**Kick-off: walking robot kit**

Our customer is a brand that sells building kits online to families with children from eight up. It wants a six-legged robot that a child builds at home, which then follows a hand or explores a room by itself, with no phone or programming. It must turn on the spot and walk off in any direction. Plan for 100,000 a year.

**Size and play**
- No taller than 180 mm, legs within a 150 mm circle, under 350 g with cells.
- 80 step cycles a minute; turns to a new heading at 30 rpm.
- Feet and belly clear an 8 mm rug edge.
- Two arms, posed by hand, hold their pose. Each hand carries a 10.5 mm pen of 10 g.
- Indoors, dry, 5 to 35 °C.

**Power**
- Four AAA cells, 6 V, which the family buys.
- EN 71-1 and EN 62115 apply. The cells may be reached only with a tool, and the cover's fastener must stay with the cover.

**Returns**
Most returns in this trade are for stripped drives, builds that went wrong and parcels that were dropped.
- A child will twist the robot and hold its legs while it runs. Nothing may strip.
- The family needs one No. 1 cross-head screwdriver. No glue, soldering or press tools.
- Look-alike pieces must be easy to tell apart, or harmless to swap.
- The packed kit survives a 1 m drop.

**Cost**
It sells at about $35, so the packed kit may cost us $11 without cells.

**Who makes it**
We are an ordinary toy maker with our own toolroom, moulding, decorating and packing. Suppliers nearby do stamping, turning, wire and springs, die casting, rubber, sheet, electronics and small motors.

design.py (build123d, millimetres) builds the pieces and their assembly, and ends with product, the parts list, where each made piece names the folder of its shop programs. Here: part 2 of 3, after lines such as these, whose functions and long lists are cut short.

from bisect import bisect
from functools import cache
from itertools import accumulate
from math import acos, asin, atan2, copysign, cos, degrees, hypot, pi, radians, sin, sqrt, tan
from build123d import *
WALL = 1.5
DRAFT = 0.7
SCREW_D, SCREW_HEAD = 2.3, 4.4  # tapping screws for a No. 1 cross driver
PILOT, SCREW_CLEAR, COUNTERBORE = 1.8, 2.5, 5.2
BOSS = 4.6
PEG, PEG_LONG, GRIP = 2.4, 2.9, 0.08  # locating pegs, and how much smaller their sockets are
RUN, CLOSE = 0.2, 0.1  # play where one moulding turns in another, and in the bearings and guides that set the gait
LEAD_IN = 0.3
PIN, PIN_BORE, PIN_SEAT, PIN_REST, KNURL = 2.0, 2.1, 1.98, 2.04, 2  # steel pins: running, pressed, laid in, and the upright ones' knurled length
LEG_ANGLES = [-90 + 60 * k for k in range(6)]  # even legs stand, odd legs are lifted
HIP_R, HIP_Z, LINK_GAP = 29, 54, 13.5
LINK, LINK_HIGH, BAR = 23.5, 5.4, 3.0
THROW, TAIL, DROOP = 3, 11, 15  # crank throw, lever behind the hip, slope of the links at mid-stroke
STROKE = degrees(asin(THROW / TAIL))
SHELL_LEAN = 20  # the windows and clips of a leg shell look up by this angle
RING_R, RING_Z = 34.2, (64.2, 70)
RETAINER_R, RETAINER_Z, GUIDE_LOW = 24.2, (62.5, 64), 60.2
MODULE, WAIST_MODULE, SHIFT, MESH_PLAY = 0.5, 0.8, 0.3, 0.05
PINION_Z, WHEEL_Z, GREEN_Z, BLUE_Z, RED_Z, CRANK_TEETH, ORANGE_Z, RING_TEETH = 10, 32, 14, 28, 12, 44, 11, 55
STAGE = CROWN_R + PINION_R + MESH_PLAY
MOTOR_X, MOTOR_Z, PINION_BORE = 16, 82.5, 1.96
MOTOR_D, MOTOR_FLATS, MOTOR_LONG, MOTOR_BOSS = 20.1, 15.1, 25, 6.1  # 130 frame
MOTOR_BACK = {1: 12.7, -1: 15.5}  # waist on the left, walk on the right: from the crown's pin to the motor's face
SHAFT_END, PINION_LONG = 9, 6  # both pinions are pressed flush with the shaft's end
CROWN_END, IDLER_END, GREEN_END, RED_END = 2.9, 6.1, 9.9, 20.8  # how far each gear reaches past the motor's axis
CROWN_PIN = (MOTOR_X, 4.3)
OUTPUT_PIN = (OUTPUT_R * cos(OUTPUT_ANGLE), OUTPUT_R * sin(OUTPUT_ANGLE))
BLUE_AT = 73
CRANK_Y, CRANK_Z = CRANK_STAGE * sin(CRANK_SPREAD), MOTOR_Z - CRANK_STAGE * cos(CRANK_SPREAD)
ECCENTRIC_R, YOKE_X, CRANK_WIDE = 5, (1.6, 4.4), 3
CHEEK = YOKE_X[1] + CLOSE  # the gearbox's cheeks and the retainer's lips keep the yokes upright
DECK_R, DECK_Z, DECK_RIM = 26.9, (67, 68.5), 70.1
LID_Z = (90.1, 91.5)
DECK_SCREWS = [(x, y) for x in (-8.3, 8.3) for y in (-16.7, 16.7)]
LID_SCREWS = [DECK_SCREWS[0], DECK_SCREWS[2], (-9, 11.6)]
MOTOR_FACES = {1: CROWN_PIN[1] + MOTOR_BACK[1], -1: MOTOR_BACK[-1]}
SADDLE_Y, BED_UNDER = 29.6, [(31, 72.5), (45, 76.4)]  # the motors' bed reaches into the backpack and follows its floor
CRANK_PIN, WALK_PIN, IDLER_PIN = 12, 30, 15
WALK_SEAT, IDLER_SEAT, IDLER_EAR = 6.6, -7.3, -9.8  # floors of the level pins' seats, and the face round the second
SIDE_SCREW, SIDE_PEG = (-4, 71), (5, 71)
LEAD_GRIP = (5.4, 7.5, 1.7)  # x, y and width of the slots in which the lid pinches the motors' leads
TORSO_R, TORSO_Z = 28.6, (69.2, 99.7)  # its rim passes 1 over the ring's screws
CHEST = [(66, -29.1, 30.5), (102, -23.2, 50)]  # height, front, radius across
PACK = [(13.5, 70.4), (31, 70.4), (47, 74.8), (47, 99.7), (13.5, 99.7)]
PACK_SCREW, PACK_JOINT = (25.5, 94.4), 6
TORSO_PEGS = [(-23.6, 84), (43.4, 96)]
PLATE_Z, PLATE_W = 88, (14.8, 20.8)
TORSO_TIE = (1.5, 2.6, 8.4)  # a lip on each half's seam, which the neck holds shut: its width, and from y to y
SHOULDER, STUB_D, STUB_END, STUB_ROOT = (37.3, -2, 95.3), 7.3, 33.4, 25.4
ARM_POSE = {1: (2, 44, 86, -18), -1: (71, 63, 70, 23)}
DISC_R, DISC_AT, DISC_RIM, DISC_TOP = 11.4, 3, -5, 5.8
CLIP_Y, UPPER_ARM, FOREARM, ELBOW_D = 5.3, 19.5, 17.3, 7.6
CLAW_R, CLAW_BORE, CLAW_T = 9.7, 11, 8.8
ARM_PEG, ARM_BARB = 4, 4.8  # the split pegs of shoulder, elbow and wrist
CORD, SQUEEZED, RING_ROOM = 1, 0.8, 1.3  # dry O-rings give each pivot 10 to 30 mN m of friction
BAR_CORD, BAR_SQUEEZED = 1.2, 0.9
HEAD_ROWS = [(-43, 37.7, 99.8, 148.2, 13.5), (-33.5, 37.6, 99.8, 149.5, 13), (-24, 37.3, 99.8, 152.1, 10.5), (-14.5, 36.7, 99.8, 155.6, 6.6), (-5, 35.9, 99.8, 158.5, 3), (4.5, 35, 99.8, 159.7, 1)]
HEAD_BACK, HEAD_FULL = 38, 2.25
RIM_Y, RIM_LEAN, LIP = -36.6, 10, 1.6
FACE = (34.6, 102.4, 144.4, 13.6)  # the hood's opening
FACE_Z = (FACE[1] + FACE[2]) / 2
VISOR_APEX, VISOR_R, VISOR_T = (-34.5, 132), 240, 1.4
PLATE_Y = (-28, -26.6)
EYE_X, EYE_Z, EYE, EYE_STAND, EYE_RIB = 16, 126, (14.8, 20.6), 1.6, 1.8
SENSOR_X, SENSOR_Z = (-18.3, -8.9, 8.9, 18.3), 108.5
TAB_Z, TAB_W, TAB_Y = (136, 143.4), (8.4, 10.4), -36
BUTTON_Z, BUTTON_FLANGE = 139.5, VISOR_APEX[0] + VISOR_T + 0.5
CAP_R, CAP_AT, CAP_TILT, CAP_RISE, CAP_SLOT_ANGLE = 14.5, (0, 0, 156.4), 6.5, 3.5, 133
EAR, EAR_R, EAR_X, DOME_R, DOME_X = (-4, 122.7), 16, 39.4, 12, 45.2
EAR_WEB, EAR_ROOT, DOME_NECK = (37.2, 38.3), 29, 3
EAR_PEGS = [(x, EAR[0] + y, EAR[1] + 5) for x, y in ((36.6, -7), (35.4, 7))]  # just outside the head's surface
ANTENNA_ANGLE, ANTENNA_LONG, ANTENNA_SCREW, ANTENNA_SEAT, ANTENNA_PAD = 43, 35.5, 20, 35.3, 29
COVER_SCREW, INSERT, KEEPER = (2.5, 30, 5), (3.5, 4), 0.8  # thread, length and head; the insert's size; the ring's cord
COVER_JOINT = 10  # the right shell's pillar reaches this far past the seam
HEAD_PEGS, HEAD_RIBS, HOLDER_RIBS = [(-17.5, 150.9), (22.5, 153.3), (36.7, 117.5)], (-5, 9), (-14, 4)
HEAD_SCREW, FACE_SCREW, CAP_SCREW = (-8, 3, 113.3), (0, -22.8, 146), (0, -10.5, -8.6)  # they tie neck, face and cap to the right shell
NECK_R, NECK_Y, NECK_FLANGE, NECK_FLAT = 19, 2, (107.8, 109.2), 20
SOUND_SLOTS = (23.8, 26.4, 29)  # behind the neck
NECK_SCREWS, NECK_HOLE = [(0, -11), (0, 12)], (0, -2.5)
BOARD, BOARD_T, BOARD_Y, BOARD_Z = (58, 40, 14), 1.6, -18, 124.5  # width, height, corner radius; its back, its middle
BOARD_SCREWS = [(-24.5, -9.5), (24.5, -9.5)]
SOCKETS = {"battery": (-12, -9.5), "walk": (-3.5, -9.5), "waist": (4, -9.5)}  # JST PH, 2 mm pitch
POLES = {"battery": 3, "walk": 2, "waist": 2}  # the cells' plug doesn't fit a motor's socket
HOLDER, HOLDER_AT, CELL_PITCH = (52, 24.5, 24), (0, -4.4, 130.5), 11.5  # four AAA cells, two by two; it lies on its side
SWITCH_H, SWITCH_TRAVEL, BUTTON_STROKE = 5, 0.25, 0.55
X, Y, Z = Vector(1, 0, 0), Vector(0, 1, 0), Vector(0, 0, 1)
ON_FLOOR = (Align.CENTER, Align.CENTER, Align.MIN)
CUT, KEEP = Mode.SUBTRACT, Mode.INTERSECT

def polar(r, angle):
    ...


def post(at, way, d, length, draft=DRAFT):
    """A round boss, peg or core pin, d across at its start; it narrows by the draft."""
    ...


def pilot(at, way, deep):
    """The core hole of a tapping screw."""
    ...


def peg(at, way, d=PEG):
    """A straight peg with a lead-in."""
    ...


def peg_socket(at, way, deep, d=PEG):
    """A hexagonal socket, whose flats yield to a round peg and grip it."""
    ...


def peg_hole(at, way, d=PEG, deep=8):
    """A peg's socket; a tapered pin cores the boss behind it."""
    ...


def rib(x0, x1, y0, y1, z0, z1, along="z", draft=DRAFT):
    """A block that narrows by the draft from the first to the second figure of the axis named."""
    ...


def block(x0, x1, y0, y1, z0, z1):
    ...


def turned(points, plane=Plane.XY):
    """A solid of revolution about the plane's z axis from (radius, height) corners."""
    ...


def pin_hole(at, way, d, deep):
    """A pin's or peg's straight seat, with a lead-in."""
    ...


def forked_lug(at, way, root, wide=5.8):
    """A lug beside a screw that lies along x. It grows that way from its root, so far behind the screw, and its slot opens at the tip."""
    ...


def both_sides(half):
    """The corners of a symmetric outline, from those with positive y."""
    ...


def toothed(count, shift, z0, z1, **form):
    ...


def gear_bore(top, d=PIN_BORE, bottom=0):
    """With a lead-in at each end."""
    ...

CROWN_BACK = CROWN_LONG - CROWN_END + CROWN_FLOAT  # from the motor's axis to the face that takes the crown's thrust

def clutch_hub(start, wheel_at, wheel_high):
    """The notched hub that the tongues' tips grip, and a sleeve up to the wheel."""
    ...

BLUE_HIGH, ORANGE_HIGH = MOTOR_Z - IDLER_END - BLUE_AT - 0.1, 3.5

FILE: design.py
def make_orange_gear():
    with BuildPart() as gear:
        add(toothed(ORANGE_Z, SHIFT, 0, ORANGE_HIGH, module=WAIST_MODULE, backlash=0.1))
        add(clutch_hub(ORANGE_HIGH, BLUE_AT - RING_Z[0], BLUE_HIGH))
        add(gear_bore(BLUE_AT - RING_Z[0] - 0.05), mode=CUT)
    return gear.part


def make_crank_gear():
    half, end = CRANK_WIDE / 2, CHEEK - 0.05
    with BuildPart() as gear:
        add(toothed(CRANK_TEETH, -SHIFT, -half, half))
        for side in (1, -1):  # an eccentric on each face, half a turn apart
            face = Plane((side * THROW, 0, side * end), z_dir=-side * Z)
            add(turned([(0, 0), (ECCENTRIC_R - 0.3, 0), (ECCENTRIC_R, 0.3), (ECCENTRIC_R, end - half), (0, end - half)], face))
            add(post(face.origin, face.z_dir, 2 * ECCENTRIC_R - 2.4, end - 0.8, 1) - post((0, 0, 0), side * Z, 4.2, 6), mode=CUT)
        add(gear_bore(end, bottom=-end), mode=CUT)
        add(post((-8.7, 0, -half), Z, 1.2, CRANK_WIDE, 0), mode=CUT)  # timing hole: on both cranks it points straight up when they go in
    return gear.part


# ---------------------------------------------------------------- gearbox

CRANK_PINS = [(y, CRANK_Z) for y in (-CRANK_Y, CRANK_Y)]
WALK_PINS = [(0, MOTOR_Z), (-STAGE, MOTOR_Z)]
SIDE_X = -MOTOR_X - CROWN_BACK  # the side plate's inner face
CHEEK_TOP = CRANK_Z + PIN_REST / 2


def deck_cone():
    """The deck's outer face, which widens upward."""
    return post((0, 0, DECK_RIM + 9), -Z, 2 * DECK_R + 0.2, 16)


def under_bed(lift=0):
    """All that lies behind the deck and under the motors' bed."""
    (y0, z0), (y1, z1) = BED_UNDER
    corners = [(0, DECK_Z[0] - 1), (0, z0 + lift), (y0, z0 + lift), (y1, z1 + lift), (y1, DECK_Z[0] - 1)]
    return Solid.extrude(Face(Wire.make_polygon([(-28, y, z) for y, z in corners])), (56, 0, 0)) - deck_cone()


def side_holes():
    """The seats of the standing pins, and the side plate's screw and peg: all open toward -x."""
    (walk, idler), peg_at = WALK_PINS, (SIDE_X, *SIDE_PEG)
    return [pin_hole((CHEEK + 0.1, *walk), X, PIN_SEAT, WALK_SEAT - CHEEK - 0.1), pin_hole((IDLER_EAR + 0.1, *idler), X, PIN_SEAT, IDLER_SEAT - IDLER_EAR - 0.1),
            pilot((SIDE_X, *SIDE_SCREW), X, 7.2), pin_hole(peg_at, X, PEG + CLOSE, PEG_LONG + 0.2)]


def motor_bed():
    """Two spines from the cheeks, a saddle under both cans and a hook behind each: a motor is laid in from above and stays."""
    top, can_low = DECK_Z[1], MOTOR_Z - MOTOR_FLATS / 2
    with BuildPart() as bed:
        add(rib(-24, 24, SADDLE_Y - 0.8, SADDLE_Y + 0.8, top, 78, draft=0.55))
        for side, y in MOTOR_FACES.items():
            x, end = side * MOTOR_X, y + MOTOR_LONG
            add(post((x, y, MOTOR_Z), Y, MOTOR_D + CLOSE, MOTOR_LONG, 0) & block(-30, 30, 0, 50, can_low, MOTOR_Z), mode=CUT)
            add([rib(side * CHEEK, side * 5.9, 14.1, end + WALL, top, 80.5, draft=0.55), rib(side * CHEEK, side * 11, end, end + WALL, top, 80.5, draft=0.55)])
            add([rib(x - side * d - 0.7, x - side * d + 0.7, y - 1, reach, top, can_low) for d, reach in ((3.6, SADDLE_Y), (-1.5, y + 1.8))])
        add(under_bed(), mode=CUT)
    return bed.part


def make_gearbox():
    low, top = DECK_Z
    cheek, rim = CHEEK + 2.8, DECK_RIM
    bed = motor_bed()
    with BuildPart() as box:
        add(turned([(0, low), (30, low), (30, rim), (DECK_R - 1.3, rim), (DECK_R - 1.4, top), (0, top)]) & deck_cone())
        add(rib(-30, -15, -12.5, 10, top, rim + 1, draft=-DRAFT), mode=CUT)  # the side plate slides in through the rim
        with BuildSketch(Plane.XY.offset(low)):  # ways for cranks, yokes and the waist pinion
            RectangleRounded(2 * CHEEK, 45, 1)
            with Locations((-4, 0)):
                RectangleRounded(5, 16.4, 0.5)
            with Locations(OUTPUT_PIN):
                Circle(5.5)
        extrude(amount=WALL, mode=CUT)
        ears = [(CHEEK, cheek, -15.5, 14.5, CHEEK_TOP), (-cheek, -CHEEK, 8.6, 14.5, CHEEK_TOP), (-cheek, -CHEEK, -15.5, -8.6, CHEEK_TOP),
                (CHEEK, WALK_SEAT + 1, -2.8, 2.8, 84.5), (IDLER_EAR, IDLER_SEAT + 1.05, -STAGE - 2.4, -STAGE + 2.2, 85),
                (SIDE_X, SIDE_X + 8.2, SIDE_SCREW[0] - 2.2, SIDE_SCREW[0] + 2.2, 73.2), (SIDE_X, SIDE_X + 4.1, SIDE_PEG[0] - 2.3, SIDE_PEG[0] + 2.3, 73.3)]
        add([rib(x0, x1, y0, y1, top, z, draft=0.55) for x0, x1, y0, y1, z in ears])  # they carry the level pins and the side plate
        for side, y in MOTOR_FACES.items():  # each motor's boss lies in a fork
            x, seat = side * MOTOR_X, MOTOR_BOSS / 2 + 0.02
            add(rib(x - 4.6, x + 4.6, y - 1.75, y + 0.1, top, LID_Z[0], draft=0.55))
            add([post((x, y - 3, MOTOR_Z), Y, 2 * seat, 4, 0), rib(x - seat, x + seat, y - 3, y + 1, MOTOR_Z, LID_Z[0], draft=-2)], mode=CUT)
        add(bed)
        add(rib(-12.5, -8.6, LID_SCREWS[2][1] + 1.1, MOTOR_FACES[-1] - 0.1, top, LID_Z[0], draft=0.55))
        x, y = OUTPUT_PIN  # the blue gear rests on two ribs
        add([rib(x + side * 5.7, x + side * 7.1, y - 1, y + 1, top, BLUE_AT - 0.1) for side in (-1, 1)])
        boss = MOTOR_Z - GREEN_END - 0.1
        add(post((*CROWN_PIN, top), Z, 5, boss - top))
        add(pin_hole((*CROWN_PIN, boss), -Z, PIN_SEAT, boss - top), mode=CUT)
        for at in DECK_SCREWS:
            add([post((*at, low), -Z, BOSS - 0.1, low - RETAINER_Z[1]), post((*at, top), Z, BOSS, 2)])
        for at in LID_SCREWS:
            add(post((*at, top), Z, BOSS + 0.2, LID_Z[0] - top, 0.55))
            add(pilot((*at, LID_Z[0]), -Z, 13), mode=CUT)
            add(pilot((*at, RETAINER_Z[1]), Z, 11.5), mode=CUT)
        add([pilot((*at, RETAINER_Z[1]), Z, 8) for at in DECK_SCREWS if at not in LID_SCREWS], mode=CUT)
        reach, r = CRANK_PIN / 2 + 0.1, PIN_REST / 2
        for y, z in CRANK_PINS:  # the cranks' pins drop into blind cradles, which the lid's fingers close
            add([post((-reach, y, z), X, PIN_REST, 2 * reach, 0), block(-reach, reach, y - r, y + r, z, CHEEK_TOP)], mode=CUT)
            add(rib(-reach, reach, y - r, y + r, CHEEK_TOP - 0.5, CHEEK_TOP, draft=-30) & block(-reach, reach, y - 2, y + 2, z, CHEEK_TOP), mode=CUT)
        add(side_holes(), mode=CUT)
    return box.part


def make_side_plate():
    """It closes over the ends of both standing pins, and takes the walk crown's thrust."""
    (walk, idler), outer = WALK_PINS, SIDE_X - WALL
    with BuildPart() as plate:
        with BuildSketch(Plane.YZ.offset(SIDE_X)) as outline:
            Polygon((-7.5, DECK_Z[1]), (8, DECK_Z[1]), (8, 74), (2.6, 85.2), (-13.1, 85.2), (-13.1, 80), align=None)
            fillet(outline.vertices(), 1)
            with Locations(SIDE_SCREW):
                Circle(SCREW_CLEAR / 2, mode=CUT)
        extrude(amount=-WALL)
        add(peg((SIDE_X, *SIDE_PEG), X))
        for at, mouth, end in ((walk, SIDE_X, WALK_SEAT - WALK_PIN - 0.1), (idler, SIDE_X + 0.6, IDLER_SEAT - IDLER_PIN - 0.1)):
            add(post((mouth, *at), -X, 4.2, mouth - end + 1, 0))
            add(pin_hole((mouth, *at), -X, PIN_REST, mouth - end), mode=CUT)
        add(rib(SIDE_X, -MOTOR_X - 0.1, idler[0] - 2.55, idler[0] - 1.15, MOTOR_Z - 1.5, MOTOR_Z + 1.5, "x"))  # a finger beside the pin keeps the idler in
    return plate.part


def make_gearbox_lid():
    low, top = LID_Z
    with BuildPart() as lid:
        with BuildSketch(Plane.XY.offset(low)) as plate:
            Polygon((-10.9, -19.3), (11, -19.3), (20, -8), (20, 21), (5.5, 21), (5.5, 16.5), (-5.5, 16.5), (-5.5, 21), (-20, 21), (-20, 8), (-9.4, 8), (-9.4, -12), (-10.9, -14), align=None)
            fillet(plate.vertices(), 1)
        extrude(amount=top - low)
        end = MOTOR_Z + CROWN_BACK
        for at, bore in ((CROWN_PIN, PIN_REST), (OUTPUT_PIN, PIN_SEAT)):  # tops of the upright pins
            add(post((*at, low), -Z, 4.6, low - end))
            add(turned([(0, end), (bore / 2 + 0.4, end), (bore / 2, end + 0.4), (bore / 2, top), (0, top)], Plane(at)), mode=CUT)
        x, y = OUTPUT_PIN  # a finger beside the pin keeps the idler down
        add(rib(x - 1.5, x + 1.5, y - 2.8, y - 1.2, low, MOTOR_Z + 0.15))
        for side, y in MOTOR_FACES.items():  # fingers that hold the motors' bosses down
            add(rib(side * MOTOR_X - 3, side * MOTOR_X + 3, y - 1.5, y - 0.1, low, MOTOR_Z + MOTOR_BOSS / 2 + 0.02))
        add([rib(side * (CHEEK + 0.05), side * (CRANK_PIN / 2 + 0.2), y - 2, y + 2, low, CHEEK_TOP + 0.02, draft=0.55) for y, _ in CRANK_PINS for side in (1, -1)])  # and the cranks' pins
        x, y, slot = LEAD_GRIP
        add([rib(side * x + way * slot / 2, side * x + way * (slot / 2 + WALL), y - 1.5, y + 1.5, top, 97) for side in (1, -1) for way in (1, -1)])
        for at in NECK_SCREWS:  # the torso closes round these pillars, and the neck is screwed to them
            add(post((*at, top), Z, BOSS + 0.2, TORSO_Z[1] - top))
            add(rib(at[0] - 4, at[0] + 4, at[1] - 0.6, at[1] + 0.6, top, TORSO_Z[1] - WALL - 0.15))
            add(pilot((*at, TORSO_Z[1]), -Z, 8.2), mode=CUT)
        with Locations(*[(*at, top) for at in LID_SCREWS]):
            Hole(SCREW_CLEAR / 2)
    return lid.part


# ---------------------------------------------------------------- torso

@cache
def chest_body(depth):
    """All that lies behind the torso's leaning front, so far under its surface."""
    sections = []
    for z, front, r in CHEST:
        back = front + r - sqrt((r - depth) ** 2 - 27 ** 2)
        arc = [(-27, back, z), (0, front + depth, z), (27, back, z)]
        sections.append(Wire([Edge.make_three_point_arc(*arc), *Wire.make_polygon([arc[2], (33, back + 5, z), (33, 60, z), (-33, 60, z), (-33, back + 5, z), arc[0]], close=False).edges()]))
    return Solid.make_loft(sections, ruled=True)


@cache
def torso_body(depth):
    """The left half of torso and backpack, so far under the surface; hollow forms run out at the bottom."""
    r, top, slope = TORSO_R - depth, TORSO_Z[1] - depth, tan(radians(DRAFT))
    low = TORSO_Z[0] - (1 if depth else 0)
    with BuildPart() as trunk:
        with BuildSketch(Plane.XZ) as outline:
            Polygon((0, 67), (r, 67), (r, 87), (r - 1.3, top + 0.3), (0, top + 0.3), align=None)
            fillet(outline.vertices().group_by(Axis.Y)[-1].sort_by(Axis.X)[-1], 2.2 - depth)
        revolve(axis=Axis.Z)
        add(chest_body(depth), mode=KEEP)
        with BuildSketch(Plane.XZ):
            Polygon((0, low), (30, low + 30 * slope), (30, top - 30 * slope), (0, top), align=None)
        extrude(amount=40, both=True, mode=KEEP)
    with BuildPart() as pack:
        with BuildSketch(Plane.YZ) as outline:
            Polygon(*PACK, align=None)
            fillet(outline.vertices(), 4.5)
            if depth:
                offset(amount=-depth)
        extrude(amount=r - 0.1, taper=DRAFT)
        fillet(pack.faces().sort_by(Axis.X)[-1].edges(), 2.2 - depth)
    return trunk.part + pack.part


def plate_outline(more):
    """The chest plate seen from the front, as a prism."""
    with BuildPart() as prism:
        with BuildSketch(Plane.XZ.offset(18)) as outline:
            low, top = PLATE_W[0] / 2 + more, PLATE_W[1] / 2 + more + 0.6
            Polygon((0, PLATE_Z - more - 0.1), (low, PLATE_Z - more), (top, TORSO_Z[1] + 2), (-top, TORSO_Z[1] + 2), (-low, PLATE_Z - more), align=None)
            fillet(outline.vertices().group_by(Axis.Y)[1], 1.2 + more)
        extrude(amount=14)
    return prism.part


def torso_openings():
    """The chest plate's notch, and holes in the top for the lid's pillars and the motor leads."""
    top = TORSO_Z[1]
    return [plate_outline(0.1) & rib(-1, 20, -40, -20.5, 80, 110, "x"), post((*NECK_HOLE, top - 3), Z, 8, 4, 0), *[post((*at, top - 3), Z, BOSS + 0.3, 4, 0) for at in NECK_SCREWS]]


def torso_screw_well():
    """With a bevelled mouth."""
    return post((WALL - PACK_JOINT, *PACK_SCREW), X, COUNTERBORE - 0.2, 35, -0.55) + post((TORSO_R - 1, *PACK_SCREW), X, COUNTERBORE, 1.1, -45)


def pivot_eye(at, way, deep):
    """The bore for an arm's peg, with a recess for the friction ring at its mouth."""
    bore, recess = (ARM_PEG + RUN) / 2, ARM_PEG / 2 + SQUEEZED
    return turned([(0, 0), (recess + 0.15, 0), (recess, 0.2), (recess, RING_ROOM), (bore, RING_ROOM), (bore, deep), (0, deep)], Plane(at, z_dir=way))


def torso_half(side):
    """Drawn as the left half. The left one takes the screw and has the pegs."""
    inside = torso_body(WALL / 2)
    with BuildPart() as half:
        add(torso_body(0))
        add(torso_body(WALL), mode=CUT)
        add(torso_openings(), mode=CUT)
        add(block(2.2, 20, -40, -25.3, 68, RING_Z[1] + 1.1) - torso_body(0.4), mode=CUT)  # a shallow step in the rim, beside the front seam
        add(rib(0, TORSO_TIE[0], *TORSO_TIE[1:], TORSO_Z[1] - 0.5, TORSO_Z[1] + WALL, "x"))
        add(post((STUB_END, *SHOULDER[1:]), -X, STUB_D - 0.1, STUB_END - STUB_ROOT, -DRAFT))
        add(pivot_eye((STUB_END, *SHOULDER[1:]), -X, STUB_END - 24), mode=CUT)
        cradle = rib(28, 10, 30.6, 32.1, MOTOR_Z + MOTOR_FLATS / 2 + 0.15, 100, "x", 0.55)
        ledge = rib(24, 9, -20.2, -13.6, 95.4, 96.8, "x")
        web = rib(27.5, PACK_JOINT + 0.5 if side < 0 else 0, PACK_SCREW[0] - 1.8 - side / 2, PACK_SCREW[0] + 1.8 + side / 2, PACK_SCREW[1] + 1.2, 100, "x", 0.55)
        add([part & inside for part in (cradle, ledge, web)])  # they keep the motor in its bed and back the chest plate
        add(rib(27.6, 26.2, 37.7, 46, 74, 96.1, "x") & inside)
        with BuildSketch(Plane.YZ.offset(TORSO_R - 1.3)):  # long dimple in the backpack's side
            with Locations((41.3, 85.4)):
                RectangleRounded(5, 19, 2.2)
        extrude(amount=1.6, taper=-5, mode=CUT)
        for at in TORSO_PEGS:
            add(post((0, *at), X, 3.9, 28, -0.55) & inside)
            add(peg((0, *at), -X, PEG - 0.4)) if side > 0 else add(peg_hole((0, *at), X, PEG - 0.4), mode=CUT)
        if side > 0:
            add(post((-PACK_JOINT, *PACK_SCREW), X, 7, TORSO_R - 1 + PACK_JOINT, -0.55))
            add([torso_screw_well(), post((-PACK_JOINT, *PACK_SCREW), X, SCREW_CLEAR, 2, 0)], mode=CUT)
        else:
            add(post((PACK_JOINT, *PACK_SCREW), X, BOSS - 0.2, TORSO_R - 1 - PACK_JOINT, -0.55))
            add(pilot((PACK_JOINT, *PACK_SCREW), X, 16), mode=CUT)
    return half.part


def make_left_torso():
    return torso_half(1)


def make_right_torso():
    return mirror(torso_half(-1), Plane.YZ)


def make_chest_plate():
    with BuildPart() as plate:
        add((chest_body(-0.25) - chest_body(WALL + 0.2)) & plate_outline(0) & block(-20, 20, -40, 0, 80, TORSO_Z[1] - 0.15))
        add((chest_body(WALL + 0.1) - chest_body(WALL + 1.2)) & plate_outline(1.3) & block(-20, 20, -40, 0, 80, TORSO_Z[1] - WALL - 0.3))  # flange behind the shells
    return plate.part


def make_neck():
    low, (under, top) = TORSO_Z[1], NECK_FLANGE
    with BuildPart() as neck:
        add(post((0, NECK_Y, top), -Z, 2 * NECK_R, top - low, 1))
        add(block(-NECK_FLAT, NECK_FLAT, HEAD_RIBS[0] - 1.2, HEAD_RIBS[1] + 1.2, under, top))  # two wings for the head's ribs
        add(post((0, NECK_Y, top), -Z, 2 * (NECK_R - 1.4), top - low - WALL, 1), mode=CUT)
        with Locations(*[(*at, top) for at in NECK_SCREWS]):
            Hole(SCREW_CLEAR / 2)
        with Locations((*NECK_HOLE, top)):
            Hole(4)
        lip, y0, y1 = TORSO_TIE
        add(block(-lip - 0.1, lip + 0.1, y0 - 0.2, y1 + 0.2, low, top), mode=CUT)
        x, y, z = HEAD_SCREW  # a braced lug for the right shell's screw
        add([forked_lug(HEAD_SCREW, Z, z - low - 1), rib(0.9 - NECK_R, x + 0.5, y - 0.6, y + 0.6, low + 1, under)])
    return neck.part


# ---------------------------------------------------------------- arms

CLIP_W = 2.9
TEE_HUB = CLIP_Y - CLIP_W / 2 - BAR_SQUEEZED  # a friction ring lies between each end of the hub and a clip


def make_shoulder_tee():
    """The origin is the middle of its bar; the split shank points to -x."""
    seat, catch = STUB_END - SHOULDER[0] + 0.1, STUB_ROOT - SHOULDER[0] - 0.1
    r, barb = ARM_PEG / 2, ARM_BARB / 2 + 0.05
    with BuildPart() as tee:
        add(turned([(0, catch), (r, catch), (r, seat), (3.4, seat), (3.4, seat + 0.8), (2.3, seat + 0.8), (2.3, 0), (0, 0)], Plane.YZ))
        add(turned([(0, catch - 2), (r - 0.4, catch - 2), (barb, catch - 0.3), (barb, catch), (0, catch)], Plane.YZ) & block(-20, 0, -3, 3, -1.4, 1.4))
        add([post((0, -TEE_HUB, 0), Y, 4.8, 2 * TEE_HUB, 0), post((0, -CLIP_Y - 2.7, 0), Y, BAR, 2 * CLIP_Y + 5.4, 0)])
        with BuildSketch():
            with Locations((catch, 0)):
                SlotOverall(12, 1.2)
        extrude(amount=3, both=True, mode=CUT)
    return tee.part


@cache
def disc_body(depth):
    """The shoulder disc: a low dome on a tapered wall, narrowed and cut short toward the elbow."""
    r, dome = DISC_R - depth, 32
    with BuildPart() as disc:
        with BuildSketch(Plane.XY.offset(DISC_RIM)):
            with BuildLine():
                side = polar(r, 75)
                corners = [(DISC_AT + side[0], side[1]), (DISC_AT + 8.6 - depth, 5.2 - depth / 2)]
                ThreePointArc(corners[0], (DISC_AT - r, 0), (corners[0][0], -corners[0][1]))
                Polyline(*both_sides(corners))
            make_face()
        extrude(amount=DISC_TOP - DISC_RIM, taper=6)
        with Locations((DISC_AT, 0, DISC_TOP - dome)):
            Sphere(dome - depth, rotation=(0, 90, 0), mode=KEEP)
    return disc.part


def arm_beam(depth):
    """The roofed beam from the disc to the elbow."""
    ends = [Wire.make_polygon([(x, y - depth * (1 if y > 0 else -1), z - depth * (z > 0)) for y, z in ((-w, -4.6), (w, -4.6), (w - 0.15, 2.6), (w - 1.6, 4.3), (1.6 - w, 4.3), (0.15 - w, 2.6))]) for x, w in ((9, 4.4), (UPPER_ARM, 3.5))]
    return Solid.make_loft(ends, ruled=True)


def shoulder_window(y):
    """The steel that comes in through a window and forms the ledges of the clip below it."""
    mouth = (BAR + RUN) / 2
    outline = [(-1.75, 7), (-mouth, 1), (-mouth, -1.05), (mouth, -1.05), (mouth, 1), (1.75, 7)]
    return Solid.extrude(Face(Wire.make_polygon([(x, y - 2, z) for x, z in outline])), (0, 4, 0)) & rib(-3, 3, y - 1.55, y + 1.55, -2, 7, draft=-DRAFT)


def stub_notch():
    """Where the disc's wall passes the torso's stub, and its rim the torso."""
    bevel = Face(Wire.make_polygon([(x, -12, z) for x, z in ((-2.6, -6), (-12, -2), (-12, -6))]))
    return rib(-12, -4, -STUB_D / 2 - 0.2, STUB_D / 2 + 0.2, 0.8, -5.9, draft=-2) + Solid.extrude(bevel, (0, 24, 0))


ELBOW_ROOM, ELBOW_LOW, ELBOW_FACE, ELBOW_LEDGE = 5.6, -4.6, 1.8, -4.4
SPLIT, SPLIT_ROOT = 1.4, 0.75  # the prongs of elbow and wrist are 5.7 long and bend by 2.3% to snap in; the peg is whole under the friction ring


def make_upper_arm():
    """The origin is the middle of the tee's bar; the arm runs along x, and z is its outer side."""
    elbow, r, barb, catch, face = Plane((UPPER_ARM, 0, 0)), ARM_PEG / 2, ARM_BARB / 2, ELBOW_LEDGE - 0.2, ELBOW_FACE + 0.05
    with BuildPart() as arm:
        add([disc_body(0), arm_beam(0)])
        add(disc_body(1.3), mode=CUT)
        add(arm_beam(1.2) & rib(DISC_AT + 8.7, UPPER_ARM - 4.4, -6, 6, -5, 6), mode=CUT)
        add(post((UPPER_ARM, 0, face), -Z, 2 * ELBOW_ROOM, 8, -DRAFT), mode=CUT)  # the forearm swings here
        add(stub_notch(), mode=CUT)
        add(turned([(0, catch - 1.2), (r - 0.1, catch - 1.2), (barb, catch - 0.3), (barb, catch), (0, catch)], elbow) & block(0, 30, -1.2, 1.2, -6, 0))  # split peg
        add(turned([(0, catch), (r, catch), (r, face), (ELBOW_D / 2, face), (ELBOW_D / 2 - 0.1, 5), (ELBOW_D / 2 - 0.4, 5.3), (0, 5.3)], elbow))
        with BuildSketch(Plane.XZ):
            with Locations((UPPER_ARM, face - SPLIT_ROOT - 6)):
                SlotOverall(12, SPLIT, rotation=90)
        extrude(amount=3, both=True, mode=CUT)
        for y in (-CLIP_Y, CLIP_Y):  # under each window two hooks hold the tee's bar against a seat
            add(rib(-2.8, 2.8, y - CLIP_W / 2 - 0.07, y + CLIP_W / 2 + 0.07, 5.5, -2.4) & disc_body(0.6))
            add(rib(-1.3, 1.3, copysign(7.3, y), copysign(DISC_R, y), (BAR + RUN) / 2, 7, draft=-DRAFT) & disc_body(0.6))
            add(shoulder_window(y), mode=CUT)
            with BuildSketch(Plane.XZ.offset(-y)):
                Polygon((-1.2, -0.9), (-1.2, -1.5), (-1.7, -2.5), (1.7, -2.5), (1.2, -1.5), (1.2, -0.9), align=None)
            extrude(amount=1.8, both=True, mode=CUT)
    return arm.part


WRIST_CATCH = FOREARM - 6.4


def forearm_window():
    r = ARM_BARB / 2 + 0.15
    return rib(WRIST_CATCH - 3.3, WRIST_CATCH, -r, r, -r, 6, draft=-DRAFT) & (block(0, 20, -3, 3, 0, 6) + post((5, 0, 0), X, 2 * r, 12, 0))


def wrist_socket():
    return pivot_eye((FOREARM, 0, 0), -X, FOREARM - WRIST_CATCH + 1) + post((WRIST_CATCH - 1, 0, 0), -X, ARM_PEG, WRIST_CATCH - 8)


def make_forearm():
    """The origin is the elbow; the wrist lies along x."""
    ends = [Wire.make_polygon([(x, y, z) for z, y in both_sides([(4.5, w - 1.3), (3.2, w - 0.05), (0, w), (-4.4, w - 0.1)])]) for x, w in ((0, 3.4), (FOREARM, 4.3))]
    face = ELBOW_FACE - 0.05
    with BuildPart() as arm:
        add(Solid.make_loft(ends, ruled=True))
        add(post((0, 0, face), Z, 2 * ELBOW_ROOM, 6, -DRAFT), mode=CUT)  # the upper arm's beam swings here
        add([post((0, 0, 0), -Z, ELBOW_D, 1.45 - ELBOW_LEDGE), post((0, 0, 0), Z, ELBOW_D, face)])
        add([pivot_eye((0, 0, face), -Z, 7), post((0, 0, ELBOW_LEDGE), -Z, ARM_BARB + 0.4, 2, -DRAFT)], mode=CUT)
        add([wrist_socket(), forearm_window()], mode=CUT)
    return arm.part


CLAW_AT = CLAW_R + 0.4


def claw_band(outer, finger, inner):
    """A C-shaped outline: an arc, the finger's corners and an arc back. Each arc is given by the radius and angle of its end."""
    half = [polar(*outer), *finger, polar(*inner)]
    arcs = [Edge.make_three_point_arc(polar(r, a), (-r, 0), polar(r, -a)) for r, a in (outer, inner)]
    lines = [e for side in (1, -1) for e in Wire.make_polygon([(x, side * y) for x, y in half], close=False).edges()]
    return Pos(CLAW_AT, 0) * Face(Wire.combine(arcs + lines)[0])


def claw_room():
    return claw_band((CLAW_R - 1.1, 99), [(5.6, 6.1), (8.4, 3.6), (8.4, 3), (7.6, 3), (6.5, 4.4)], (CLAW_BORE / 2 + 1.1, 37))


def make_claw():
    """The origin is the wrist's face; the fingers point along x."""
    c, bore = CLAW_AT, CLAW_BORE / 2
    with BuildPart() as claw:
        outline = claw_band((CLAW_R, 99), [(6.1, 7.1), (10.2, 3.5), (10.2, 1.9), (7.1, 1.9), (6.1, 3.1)], (bore, 29))
        extrude(outline, amount=CLAW_T / 2, both=True, taper=DRAFT)
        extrude(claw_room(), amount=CLAW_T / 2, both=True, taper=-DRAFT, mode=CUT)  # between the outer band and the gripping ring
        add(post((c - bore, 0, -2), Z, 1.4, 4, 0))  # a bead that presses on what is held
        r, barb, catch = ARM_PEG / 2, ARM_BARB / 2, WRIST_CATCH - FOREARM - 0.1
        add(turned([(0, catch), (r, catch), (r, 0.1), (3.3, 0.1), (3.3, 1.2), (0, 1.2)], Plane.YZ))
        add(turned([(0, catch - 2), (r - 0.25, catch - 2), (barb, catch - 0.3), (barb, catch), (0, catch)], Plane.YZ) & block(-9, 0, -3, 3, -1.2, 1.2))
        with BuildSketch():
            with Locations((-SPLIT_ROOT - 6, 0)):
                SlotOverall(12, SPLIT)
        extrude(amount=3, both=True, mode=CUT)
    return claw.part


# ---------------------------------------------------------------- head

def head_curve(y, half, z0, z1, flat):
    """From the bottom seam round the left side to the top seam: a flat, an elliptic side and a flat, with draft."""
    mid, high, slope = (z0 + z1) / 2, (z1 - z0) / 2, tan(radians(1.5))
    side = [(flat + (half - flat) * cos(t), sin(t)) for t in (radians(a) for a in range(-90, 91))]
    fine = [Vector(x, y, mid + (high - slope * x) * s) for x, s in [(0, -1), *side, (0, 1)]]
    run = [0, *accumulate((b - a).length for a, b in zip(fine, fine[1:]))]
    spots = [(bisect(run, s := run[-1] * k / 14) - 1, s) for k in range(1, 14)]
    points = [fine[0], *(fine[i] + (fine[i + 1] - fine[i]) * ((s - run[i]) / (run[i + 1] - run[i])) for i, s in spots), fine[-1]]
    ways = [Vector(way, 0, slope).normalized() * (run[-1] / 14) for way in (1, -1)]
    return Edge.make_spline(points, ways, parameters=list(range(15)), scale=False)

@cache
def head_body(depth):
    """The left half of the head, so far under its surface."""
    rows = [(y, half - depth, z0 + depth, z1 - depth, flat) for y, half, z0, z1, flat in HEAD_ROWS]
    y, half, z0, z1, flat = rows[-1]
    for angle in (12, 26, 41, 56, 70, 81, 88):
        f, back = (v ** (2 / HEAD_FULL) for v in polar(1, angle))
        rows.append((y + (HEAD_BACK - depth) * back, half * f, (z0 + z1) / 2 - (z1 - z0) / 2 * f, (z0 + z1) / 2 + (z1 - z0) / 2 * f, flat * f))
    curves = [head_curve(*row) for row in rows]
    return Solid.make_loft([Wire([c, Edge.make_line(c @ 1, c @ 0)]) for c in curves])


def before_rim(depth, side=1):
    """All that lies in front of the hood's leaning rim, or of a plane so far behind it."""
    return Pos(0, RIM_Y + depth, FACE_Z) * Rot(RIM_LEAN, 0, side * DRAFT) * block(-60, 60, -30, 0, -50, 50)


def face_prism(more, y0, y1, draft=0):
    """The hood's opening, larger by so much, from y0 to y1."""
    ends = []
    for y, m in ((y0, more), (y1, more - abs(y1 - y0) * tan(radians(draft)))):
        curve = head_curve(y, FACE[0] + m, FACE[1] - m, FACE[2] + m, FACE[3])
        ends.append(Wire([curve, curve.mirror(Plane.YZ)]))
    return Solid.make_loft(ends, ruled=True) if draft else Solid.extrude(Face(ends[0]), (0, y1 - y0, 0))


CAP_PLACE = Pos(*CAP_AT) * Rot(CAP_TILT, 0, 0)
CAP_FLANGE, CAP_WING = (-5.6, -4.4), 15.5
ANTENNA_AT = tuple(e + d for e, d in zip(EAR, polar(ANTENNA_SCREW, ANTENNA_ANGLE)))


def head_openings():
    """For the face, the crown cap, the neck and the buzzer's sound."""
    slots = [rib(-1, 10, y - 0.7, y + 0.7, 98, 112, "x") for y in SOUND_SLOTS]
    return [face_prism(0, -46, -29), CAP_PLACE * post((0, 0, -4), Z, 2 * CAP_R + 0.3, 9, 0), post((0, NECK_Y, 98), Z, 2 * NECK_R + 0.2, 9.5, 0), *slots]


def head_screw_well():
    """It cores the right shell's boss for the neck's screw, under the plain ear."""
    x, y, z = HEAD_SCREW
    return post((8.5 - x, y, z), X, 2.3, 20, -0.55)


def head_half(side):
    """Drawn as the left half. The right one is screwed to the neck and carries face, cap and cells; the left one slides off it on loose pegs."""
    inside, (_, y, z), (long, high, deep) = head_body(WALL / 2), HOLDER_AT, HOLDER
    with BuildPart() as half:
        add(head_body(0) - before_rim(0))
        if side > 0:  # a pad under the antenna's tip
            add(ANTENNA_FRAME.location * post((ANTENNA_PAD, 0, 27), Z, 6.2, 4.8, 2))
        add(head_body(WALL) - before_rim(LIP), mode=CUT)
        add(head_openings(), mode=CUT)
        holder = rib(long / 2 + 0.1, 0, y - deep / 2 + 0.2, y + deep / 2 + 0.02, z - high / 2 - 0.05, z + high / 2 + 0.05, "x", -0.55)
        seats = [holder, block(0, NECK_FLAT + 0.05, -30, 30, NECK_FLANGE[0] - 0.05, NECK_FLANGE[1] + 0.1), post((0, NECK_Y, 98), Z, 2 * NECK_R + 0.2, 11, 0),
                 CAP_PLACE * block(0, CAP_WING + 0.05, -30, 30, CAP_FLANGE[0] - 0.1, CAP_FLANGE[1] + 0.1), CAP_PLACE * post((0, 0, CAP_FLANGE[0]), Z, 2 * CAP_R + 0.3, 9, 0)]
        frames = [(rib(38, 14, at - 0.8, at + 0.8, 98, 143.4, "x", 0.55) + rib(38, 9, at - 0.8, at + 0.8, 143, 162, "x", 0.55)).cut(*seats) for at in HEAD_RIBS]
        shelves = [rib(38, 19, at - 0.8, at + 0.8, z + way * (high / 2 - 0.05), z + way * (high / 2 + 8), "x", 0.55) for at in HOLDER_RIBS for way in (1, -1)]
        stops = [rib(38, 21, y - deep / 2 + 0.05, BOARD_Y + 0.15, z - 1, z + 5, "x", 0.55), rib(38, 21, y + deep / 2 - 0.05, y + deep / 2 + 5, z - 6.5, z - 5, "x", 0.55)]
        ledges = [rib(38, 29.5, PLATE_Y[1] - 0.05, -21, at - 0.7, at + 0.7, "x") for at in (114, 133)]
        top_ledge, boss_web = (4.2, PLATE_Y[1], PLATE_Y[1] + 1.8, 143), (0, FACE_SCREW[1] - 0.9, FACE_SCREW[1] + 0.9, FACE_SCREW[2])
        ledges.append(rib(30, *(top_ledge if side > 0 else boss_web), 160, "x", 0.55))
        add([part & inside for part in frames + shelves + stops + ledges])  # ribs that hold neck, battery holder, cap and face
        for at in HEAD_PEGS:
            add(post((0, *at), X, 4.2, 30, -0.55) & inside)
            add(peg((0, *at), -X)) if side > 0 else add([pin_hole((0, *at), X, PEG + CLOSE, PEG_LONG + 0.2), post((0, *at), X, PEG - 0.45, 8)], mode=CUT)
        for x, *at in EAR_PEGS:
            add(post((x - 3.4, *at), X, BOSS, 5, -DRAFT) & inside)
            add(peg_socket((x - 4, *at), X, 5), mode=CUT)
        joint, thread = (side * COVER_JOINT, *ANTENNA_AT), COVER_SCREW[0]
        pillar = post(joint, X, 6.2, 46, -0.55) - rib(long / 2 + 0.1, -COVER_JOINT, y, y + deep / 2 + 0.02, z - high / 2, z + high / 2, "x", -0.55)  # for the cover's screw
        add([pillar & inside, pillar & block(-COVER_JOINT, 15, -50, 50, 100, 160)])
        if side > 0:
            add([post(joint, X, thread + 2 * KEEPER + RUN, 6.5), post(joint, X, thread + 0.7, 26, 0.55)], mode=CUT)
        else:
            add([post(joint, X, *INSERT, 0.6), post(joint, X, thread + 0.9, 38, 0.55)], mode=CUT)
            for x, *at in (HEAD_SCREW, FACE_SCREW, (CAP_PLACE * Pos(*CAP_SCREW)).position):
                add(post((-x, *at), X, 4.2, 30, -0.55) & inside)
                add(pilot((-x, *at), X, 7.2), mode=CUT)
            add(head_screw_well(), mode=CUT)
    return half.part


def make_left_head():
    return head_half(1)


def make_right_head():
    return mirror(head_half(-1), Plane.YZ)


def spherical(r, rise, depth):
    """The sphere of a lens with that radius and rise over z = 0, so far under its surface."""
    big = (r * r + rise * rise) / (2 * rise)
    return Pos(0, 0, rise - big) * Rot(0, 90, 0) * Solid.make_sphere(big - depth)


def make_crown_cap():
    with BuildPart() as cap:
        add(post((0, 0, CAP_FLANGE[0]), Z, 2 * CAP_R + 0.1, 10) & spherical(CAP_R, CAP_RISE, 0))
        add(block(-CAP_WING, CAP_WING, HEAD_RIBS[0] - 2, HEAD_RIBS[1] + 0.8, *CAP_FLANGE))  # two wings for the head's ribs
        add(post((0, 0, CAP_FLANGE[0]), Z, 2 * CAP_R - 2.5, 10) & spherical(CAP_R, CAP_RISE, 1.4), mode=CUT)
        add(forked_lug(CAP_SCREW, -Z, 12) & spherical(CAP_R, CAP_RISE, 0.7))
        coin = Rot(0, 0, CAP_SLOT_ANGLE - 90) * Pos(-3, 0, CAP_RISE + 21.2)  # a round-ended coin slot, with a rib under it
        add(coin * post((0, 0, 0), X, 50.6, 6, 0) & spherical(CAP_R, CAP_RISE, 0.7))
        with BuildSketch():
            SlotOverall(16, 3.6, rotation=CAP_SLOT_ANGLE)
        add(extrude(amount=5, taper=-DRAFT, mode=Mode.PRIVATE) & coin * post((0, 0, 0), X, 48, 6, 0), mode=CUT)
    return cap.part


def ear_wall(less):
    return post((EAR_ROOT, *EAR), X, 2 * (EAR_R + 0.15 - less), EAR_X - EAR_ROOT, 1)


ANTENNA_FRAME = Plane((0, *EAR), x_dir=(0, *polar(1, ANTENNA_ANGLE)), z_dir=X)
ANTENNA_UNDER = [(EAR_R - 4, 34.6), (ANTENNA_LONG + 1, 31.3)]  # along the blade, out from the seam


def antenna_prism(side_view):
    return ANTENNA_FRAME.location * Solid.extrude(Face(Wire.make_polygon([(a, -8, b) for a, b in side_view])), (0, 16, 0))


def ear_ring(antenna):
    """Drawn on the left side; its skirt follows the head."""
    frame = ANTENNA_FRAME
    with BuildPart() as ring:
        add(ear_wall(0))
        chamfer(ring.faces().sort_by(Axis.X)[-1].edges(), 0.7)
        if antenna:
            with BuildSketch(frame.offset(31.3)) as blade:
                Polygon(*both_sides([(ANTENNA_LONG, 4.7), (EAR_R - 3, 6.7)]), align=None)
                fillet(blade.vertices().group_by(Axis.X)[-1], 2)
            plan = extrude(amount=8, taper=1.5, mode=Mode.PRIVATE)
            add(plan & antenna_prism([*ANTENNA_UNDER, (ANTENNA_LONG + 1, 34.2), (EAR_R, 38.2), (EAR_R - 4, 38.2)]))
            add(frame.location * rib(EAR_R + 0.5, ANTENNA_SCREW + 5, -COVER_SCREW[2] / 2 - 0.15, COVER_SCREW[2] / 2 + 0.15, ANTENNA_SEAT, 40, draft=-2), mode=CUT)
            add(post((30, *ANTENNA_AT), X, COVER_SCREW[0] + RUN, 8, 0), mode=CUT)
        add(ear_wall(1.4) & block(0, EAR_WEB[0], -50, 50, 90, 160), mode=CUT)
        add(head_body(-0.08), mode=CUT)
        add(post((EAR_WEB[1], *EAR), X, 2 * DOME_R + 0.3, 2, 0), mode=CUT)  # seat of the dome
        add(frame.offset(sum(EAR_WEB) / 2).location * Box(DOME_NECK + RUN, DOME_NECK + RUN, 2, mode=Mode.PRIVATE), mode=CUT)
        for x, *at in EAR_PEGS:
            add([post((EAR_WEB[0], *at), -X, PEG + 0.6, EAR_WEB[0] - x), peg((x, *at), -X)])
    return ring.part


def make_antenna_ear():
    return ear_ring(True)


def make_plain_ear():
    return mirror(ear_ring(False), Plane.YZ)


DOME_SKIRT, DOME_CATCH = 2, EAR_WEB[0] - EAR_WEB[1] - 0.2
DOME_RISE = DOME_X - EAR_WEB[1] - DOME_SKIRT


def dome_body(depth):
    with BuildPart() as dome:
        with BuildSketch(Plane.XZ):
            with Locations((0, DOME_SKIRT)):
                Ellipse(DOME_R - depth, DOME_RISE - depth)
                Rectangle(40, 20, align=(Align.CENTER, Align.MIN), mode=KEEP)
            Rectangle(2 * (DOME_R - depth), DOME_SKIRT, align=(Align.CENTER, Align.MIN))
            Rectangle(20, 20, align=Align.MIN, mode=KEEP)
        revolve(axis=Axis.Z)
    return dome.part


def make_ear_dome():
    with BuildPart() as dome:
        add(dome_body(0))
        add(Rot(0, 0, 90) * dome_body(WALL), mode=CUT)
        with BuildSketch(Plane.XZ):  # shallow slot across the dome
            with Locations((0, DOME_SKIRT)):
                Ellipse(DOME_R - 0.4, DOME_RISE - 0.55)
        floor = extrude(amount=3, both=True, mode=Mode.PRIVATE)
        with BuildSketch(Plane.XY.offset(DOME_SKIRT)):
            SlotOverall(17, 3.6)
        add(extrude(amount=8, mode=Mode.PRIVATE) - floor, mode=CUT)
        neck, tip = DOME_NECK / 2, DOME_CATCH - 1.1
        with BuildSketch(Plane.XZ):  # two hooks snap through the square hole in the ear
            Polygon((0.7, tip), (neck - 0.1, tip), (neck + 0.45, DOME_CATCH - 0.25), (neck + 0.45, DOME_CATCH), (neck, DOME_CATCH), (neck, 0), (neck + 0.5, 0), (neck + 0.58, 5.7), (0.6, 5.7), align=None)
            mirror(about=Plane.YZ)
        add(extrude(amount=2, both=True, mode=Mode.PRIVATE) & rib(-3, 3, -neck - 0.07, neck + 0.07, 5.7, tip))
    return dome.part


def visor_ball(depth):
    return Pos(0, VISOR_APEX[0] + VISOR_R, VISOR_APEX[1]) * Solid.make_sphere(VISOR_R - depth).rotate(Axis.Z, 90)


def tab_prism(more, y0, y1):
    """The button's outline, larger by so much, from y0 to y1."""
    with BuildPart() as prism:
        with BuildSketch(Plane.XZ.offset(-y0)) as outline:
            (low, top), (narrow, wide) = TAB_Z, TAB_W
            Polygon((-narrow / 2 - more, low - more), (narrow / 2 + more, low - more), (wide / 2 + more, top + min(more, 0.15)), (-wide / 2 - more, top + min(more, 0.15)), align=None)
            fillet(outline.vertices().group_by(Axis.Y)[0], 1.8 + more)
        extrude(amount=y0 - y1, taper=DRAFT)
    return prism.part


def make_visor():
    with BuildPart() as visor:  # a skirt fills the hood from its lip back to the face plate
        add(face_prism(0.6, PLATE_Y[0], -42, 0.55).cut(before_rim(LIP + 0.35, 1), before_rim(LIP + 0.35, -1)))
        add(face_prism(-0.45, -33, -43, -0.55) - visor_ball(0.7), mode=CUT)
        add(face_prism(-0.2, -30, -36) & visor_ball(0))
        add(face_prism(-0.6, PLATE_Y[0], -36, 0.55) & visor_ball(VISOR_T), mode=CUT)
        add(tab_prism(0.2, -31, -35.2), mode=CUT)
    return visor.part


def eye_outline(more):
    """A barrel-shaped oval."""
    a, b = EYE[0] / 2 + more, EYE[1] / 2 + more
    quarter = [(a, 0), (0.9 * a, 0.55 * b), (0.55 * a, 0.92 * b)]
    half = [*quarter, (0, b), *[(-x, y) for x, y in quarter[:0:-1]]]
    return Face(Wire([Edge.make_spline([*half, *[(-x, -y) for x, y in half]], periodic=True)]))


def eye_prism(more, z0, z1, draft=0):
    if not draft:
        return Solid.extrude(Pos(0, 0, z0) * eye_outline(more), (0, 0, z1 - z0))
    return Solid.make_loft([(Pos(0, 0, z) * eye_outline(m)).outer_wire() for z, m in ((z0, more), (z1, more - abs(z1 - z0) * tan(radians(draft))))], ruled=True)


def facing(x, y, z):
    """A place in the head whose z looks forward and whose y is up."""
    return Location((x, y, z), (90, 0, 0))


def make_face_plate():
    front, back = PLATE_Y
    board = BOARD_Y - BOARD_T
    with BuildPart() as plate:
        add(face_prism(0.4, back, front))
        add((face_prism(-0.75, front, front - 6, DRAFT) & visor_ball(VISOR_T + 0.2)) - face_prism(-1.9, front, front - 6, -DRAFT))  # a wall lines the visor's skirt and shuts out stray light
        add(block(-7.5, 7.5, BUTTON_FLANGE + 1.4 + BUTTON_STROKE, -40, BUTTON_Z, 150), mode=CUT)  # room for the button's flange
        with Locations(facing(-EYE_X, front, EYE_Z), facing(EYE_X, front, EYE_Z)):  # light wells keep the eyes' light from the sensors
            add([eye_prism(-0.2, -1, -4, DRAFT), eye_prism(-0.1, -0.5, EYE_STAND)])
            add([eye_prism(-1.4, 0.2, -4, -DRAFT), eye_prism(-1.4, 3, 0.2)], mode=CUT)
        for x in SENSOR_X:
            add([post((x, back, SENSOR_Z), Y, 7.6, board - back - 1.3), post((x, front, SENSOR_Z), -Y, 7.2, 0.8, 0)])
            add(post((x, front - 1, SENSOR_Z), Y, 5.2, 9, -DRAFT), mode=CUT)
        for x, z in BOARD_SCREWS:
            add(post((x, board, BOARD_Z + z), -Y, BOSS - 0.2, board - back, -DRAFT))
            add(pilot((x, board, BOARD_Z + z), -Y, board - back + 0.1), mode=CUT)
        add(post((0, front - 1, BUTTON_Z), Y, 3.3, 4, 0), mode=CUT)
        add(forked_lug(FACE_SCREW, Y, FACE_SCREW[1] - front - 0.2, 5.6))
    return plate.part


def make_eye():
    """A diffuser with level ribs; its spigot is pressed into the face plate."""
    with BuildPart() as eye:
        add(eye_prism(0, 0, 2))
        with BuildSketch(Plane.YZ):
            with BuildLine():
                wave = Spline([(k * EYE_RIB / 2, 1.25 + 0.15 * (-1) ** k) for k in range(-14, 15)])
                Polyline(wave @ 1, (7 * EYE_RIB, 3), (-7 * EYE_RIB, 3), wave @ 0)
            make_face()
        extrude(amount=EYE[0], both=True, mode=CUT)
        add(eye_prism(-1.4 + GRIP / 2, -1.2, 0) - eye_prism(-2.5, -1.2, 0))
    return eye.part


def make_button():
    flange, switch = BUTTON_FLANGE, BOARD_Y - BOARD_T - SWITCH_H
    with BuildPart() as button:
        add([tab_prism(0, flange, TAB_Y), tab_prism(1, flange + 1, flange)])
        add(tab_prism(-1.1, flange + 1, TAB_Y + 1.3), mode=CUT)
        stem = [(0, -switch), (1.5, -switch), (1.5, BUTTON_STROKE - PLATE_Y[0]), (2, BUTTON_STROKE - PLATE_Y[0]), (2.1, -TAB_Y - 1), (0, -TAB_Y - 1)]
        add(turned(stem, Plane((0, 0, BUTTON_Z), z_dir=-Y)))  # its shoulder stops on the face plate
    return button.part


# ---------------------------------------------------------------- electrics and bought parts

EYE_LAMPS = [(x, EYE_Z - BOARD_Z) for x in (-EYE_X, EYE_X)]
SENSORS = [(x, SENSOR_Z - BOARD_Z) for x in SENSOR_X]
SWITCH_AT = (0, BUTTON_Z - BOARD_Z)
LEAD_PITCH, SOCKET_PITCH, PLUG_HIGH, LEAD_D, MOTOR_TAB = 2.54, 2, 7.5, 0.9, 6.6


def make_board():
    with BuildPart() as board:
        with BuildSketch():
            RectangleRounded(*BOARD)
            with Locations(*BOARD_SCREWS):
                Circle(1.35, mode=CUT)
            with Locations(*EYE_LAMPS, *SENSORS), GridLocations(LEAD_PITCH, 1, 2, 1):
                Circle(0.45, mode=CUT)
            for name, at in SOCKETS.items():
                with Locations(at), GridLocations(SOCKET_PITCH, 1, POLES[name], 1):
                    Circle(0.375, mode=CUT)
        extrude(amount=BOARD_T)
    return board.part


def lamp(d, high):
    """A leaded lamp or phototransistor, standing on the board, with its leads clipped."""
    with BuildPart() as part:
        Cylinder(d / 2, high, align=ON_FLOOR)
        fillet(part.edges().sort_by(Axis.Z)[-1], d / 2 - 0.15)
        Cylinder(d / 2 + 0.4, 1, align=ON_FLOOR)
        add([post((x, 0, 0), -Z, 0.6, BOARD_T + 1, 0) for x in (-LEAD_PITCH / 2, LEAD_PITCH / 2)])
    return part.part


def make_eye_lamp():
    return lamp(3, 5.2)


def make_optic():
    return lamp(5, 8.6)


def make_switch_body():
    with BuildPart() as body:
        Box(6, 6, 3.5, align=ON_FLOOR)
        with GridLocations(7.4, 4.5, 2, 2):
            Box(1.6, 0.7, 0.3, align=ON_FLOOR)
        add(post((0, 0, 3.5), -Z, 3.7, 0.8 + SWITCH_TRAVEL, 0), mode=CUT)
    return body.part


def make_switch_plunger():
    with BuildPart() as plunger:
        add(post((0, 0, SWITCH_H), -Z, 3.5, SWITCH_H - 2.7, 0))
        chamfer(plunger.edges().sort_by(Axis.Z)[-1], 0.15)
    return plunger.part


def make_socket(poles=2):
    """JST PH header with its keyway."""
    half = poles * SOCKET_PITCH / 2 + 0.95
    with BuildPart() as socket:
        Box(2 * half, 4.5, 6, align=ON_FLOOR)
        add([block(0.5 - half, half - 0.5, -1.75, 1.75, 1.5, 6), block(-0.6, 0.6, 1, 3, 2.5, 6)], mode=CUT)
        add([post(((k - (poles - 1) / 2) * SOCKET_PITCH, 0, 0), -Z, 0.5, BOARD_T + 1, 0) for k in range(poles)])
    return socket.part


def make_plug(poles=2):
    half = poles * SOCKET_PITCH / 2 + 0.95
    with BuildPart() as plug:
        add([block(0.48 - half, half - 0.48, -1.77, 1.77, 1.5, 6.1), block(0.05 - half, half - 0.05, -2.2, 2.2, 6.1, PLUG_HIGH), block(-0.5, 0.5, 1.75, 2.2, 2.6, 6.1)])
    return plug.part


CELL_PLACES = [(y * CELL_PITCH / 2, z * 6.6, y * z) for y in (-1, 1) for z in (-1, 1)]  # across, up, and the way its plus end points
CELL_LONG, CONTACT_RIVET = 44.3, 2


def make_battery_holder():
    long, wide, high = HOLDER
    with BuildPart() as holder:
        Box(*HOLDER)
        for y, z, way in CELL_PLACES:
            up = 1 if z > 0 else -1
            add([post((1.5 - long / 2, y, z), X, 10.7, long - 3, 0), block(1.5 - long / 2, long / 2 - 1.5, y - 5.25, y + 5.25, z, up * high / 2)], mode=CUT)
            add(post((-long / 2, y, z), X, CONTACT_RIVET - 0.04, long, 0), mode=CUT)
        with Locations((0, 0, high / 2), (0, 0, -high / 2)):  # room for fingers
            Box(long / 2, 2 * wide, 10, mode=CUT)
    return holder.part


def make_battery_contact():
    """A conical spring on its rivet; it presses on the cell's minus end."""
    with BuildPart() as spring:
        add(turned([(0, -1.5), (CONTACT_RIVET / 2, -1.5), (CONTACT_RIVET / 2, 0), (3.4, 0), (2, 4.2), (1.4, 4.2), (2.6, 0.4), (0, 0.4)]))
    return spring.part


def make_battery_stud():
    with BuildPart() as stud:
        add(turned([(0, -1.5), (CONTACT_RIVET / 2, -1.5), (CONTACT_RIVET / 2, 0), (3, 0), (3, 0.4), (1.6, 0.4), (1.4, 0.8), (0, 0.8)]))
    return stud.part


def make_cell():
    with BuildPart() as cell:  # IEC LR03
        Cylinder(5.15, CELL_LONG - 1.2, align=ON_FLOOR)
        chamfer(cell.edges().filter_by(GeomType.CIRCLE), 0.4)
        Cylinder(1.85, CELL_LONG, align=ON_FLOOR)
    return cell.part


def make_motor():
    with BuildPart() as motor:  # 130 frame; the face is at z = 0
        for less, start, long in ((0, 0, MOTOR_LONG - 5), (1, 5 - MOTOR_LONG, 5)):
            with BuildSketch(Plane.XY.offset(start)):
                Circle((MOTOR_D - less) / 2)
                Rectangle(MOTOR_D + 1, MOTOR_FLATS - less, mode=KEEP)
            extrude(amount=-long)
        fillet(motor.faces().sort_by(Axis.Z)[-1].edges(), 0.9)
        add([post((0, 0, 0), Z, MOTOR_BOSS, 1.6, 0), post((0, 0, -MOTOR_LONG), -Z, MOTOR_BOSS, 1.5, 0)])
        add(post((0, 0, -2.6), Z, PIN + 0.04, 5, 0), mode=CUT)
        add([block(x - 0.2, x + 0.2, -1, 1, -MOTOR_LONG - 3, -MOTOR_LONG) for x in (-MOTOR_TAB, MOTOR_TAB)])  # terminals
    return motor.part


def make_motor_shaft():
    with BuildPart() as shaft:
        add(post((0, 0, -2.5), Z, PIN, SHAFT_END + 2.5, 0))
        chamfer(shaft.edges().sort_by(Axis.Z)[-1], 0.2)
    return shaft.part


def make_pin(length, knurled=False):
    with BuildPart() as pin:
        Cylinder(PIN / 2, length, align=ON_FLOOR)
        chamfer(pin.edges().filter_by(GeomType.CIRCLE), LEAD_IN)
        if knurled:  # the knurl is 2.2 across and cuts its own grooves, a millimetre or more inside its boss; it is drawn at the seat's size
            with BuildSketch(Plane.XY.offset(0.4)):
                with PolarLocations(0, 10):
                    Polygon((0.9, -0.15), (PIN / 2 + 0.035, 0), (0.9, 0.15), align=None)
            extrude(amount=KNURL - 0.4)
    return pin.part


def make_screw(length):
    r, head = SCREW_D / 2, SCREW_HEAD / 2
    with BuildPart() as screw:
        add(turned([(0, -length), (0.25, -length), (r, 1.84 - length), (r, 0), (head, 0), (head, 1.1), (1.45, 1.9), (0, 1.9)]))
        with Locations((0, 0, 1.9)):  # cross recess
            Box(2.4, 0.5, 2, mode=CUT)
            Box(0.5, 2.4, 2, mode=CUT)
    return screw.part


def make_cover_screw():
    thread, length, head = COVER_SCREW
    with BuildPart() as screw:  # ISO 7045
        add(turned([(0, -length), (thread / 2 - 0.3, -length), (thread / 2, 0.3 - length), (thread / 2, 0), (head / 2, 0), (head / 2, 0.9), (1.45, 2.1), (0, 2.1)]))
        with Locations((0, 0, 2.1)):  # cross recess
            Box(2.6, 0.5, 2.4, mode=CUT)
            Box(0.5, 2.6, 2.4, mode=CUT)
    return screw.part


def make_insert():
    with BuildPart() as insert:
        Cylinder(INSERT[0] / 2, INSERT[1], align=(Align.CENTER, Align.CENTER, Align.MAX))
        Hole(COVER_SCREW[0] / 2)
    return insert.part


def make_o_ring(bore, cord=CORD):
    with BuildPart() as ring:
        Torus((bore + cord) / 2, cord / 2)
    return ring.part


def make_washer():
    with BuildPart() as washer:
        Cylinder(3, 0.5, align=ON_FLOOR)
        Hole(1.35)
    return washer.part


# ---------------------------------------------------------------- where the pieces lie

def driven(at, way):
    """The place of a screw whose head bears at that point, driven that way."""
    return Plane(at, z_dir=-way).location


def meshed(phase, count, at, other_count, other_at):
    """How a gear is turned, so that it meshes with one that is turned by phase."""
    toward = degrees(atan2(other_at[1] - at[1], other_at[0] - at[0]))
    return toward + 180 - (0.5 - (toward - phase) * count / 360) * 360 / other_count


def reduction(side, frame, idler_at, third_phase, third_end):
    """Places of third gear, idler, crown gear, motor and motor pinion. The frame's z is the crown's pin, and its motor lies along y."""
    idler = meshed(third_phase, WHEEL_Z, (0, 0), PINION_Z, idler_at)
    crown = meshed(idler, WHEEL_Z, idler_at, PINION_Z, (0, 0))
    motor = frame * Location((0, MOTOR_BACK[side], 0), (90, 0, 0))
    pinion = 90 + (0.5 - (90 - crown) * WHEEL_Z / 360) * 360 / PINION_Z
    gears = [frame * Location((*at, -end), (0, 0, phase)) for at, end, phase in (((0, 0), third_end, third_phase), (idler_at, IDLER_END, idler), ((0, 0), CROWN_END, crown))]
    return *gears, motor, motor * Location((0, 0, SHAFT_END - PINION_LONG), (0, 0, pinion))


def leg_droop(k):
    return DROOP + (-STROKE if k % 2 else STROKE)


def leg_places(k):
    """Hip, upper link, lower link and shell of leg k."""
    droop = leg_droop(k)
    hip = Rot(0, 0, LEG_ANGLES[k]) * Pos(HIP_R, 0, HIP_Z)
    upper = hip * Rot(0, droop, 0)
    return hip, upper, Pos(0, 0, -LINK_GAP) * upper, upper * Pos(LINK, 0, 0) * Rot(0, 90 - SHELL_LEAN - droop, 0)


def arm_places(side):
    """Tee, upper arm, forearm and claw."""
    turn, lift, elbow, wrist = ARM_POSE[side]
    tee = Pos(side * SHOULDER[0], *SHOULDER[1:]) * Rot(0, 0, 90 - 90 * side) * Rot(-side * turn, 0, 0)
    upper = tee * Rot(0, 90 - lift, 0)
    fore = upper * Pos(UPPER_ARM, 0, 0) * Rot(0, 0, -side * elbow)
    return tee, upper, fore, fore * Pos(FOREARM, 0, 0) * Rot(side * wrist, 0, 0)


def point(place, *at):
    return list((place * Pos(*at)).position) if at else list(place.position)


def along(place, way):
    return list((place * Pos(way)).position - place.position)


if __name__ == "__main__":
    hips, uppers, lowers, shells = zip(*map(leg_places, range(6)))
    tees, upper_arms, forearms, claws = zip(*map(arm_places, (1, -1)))
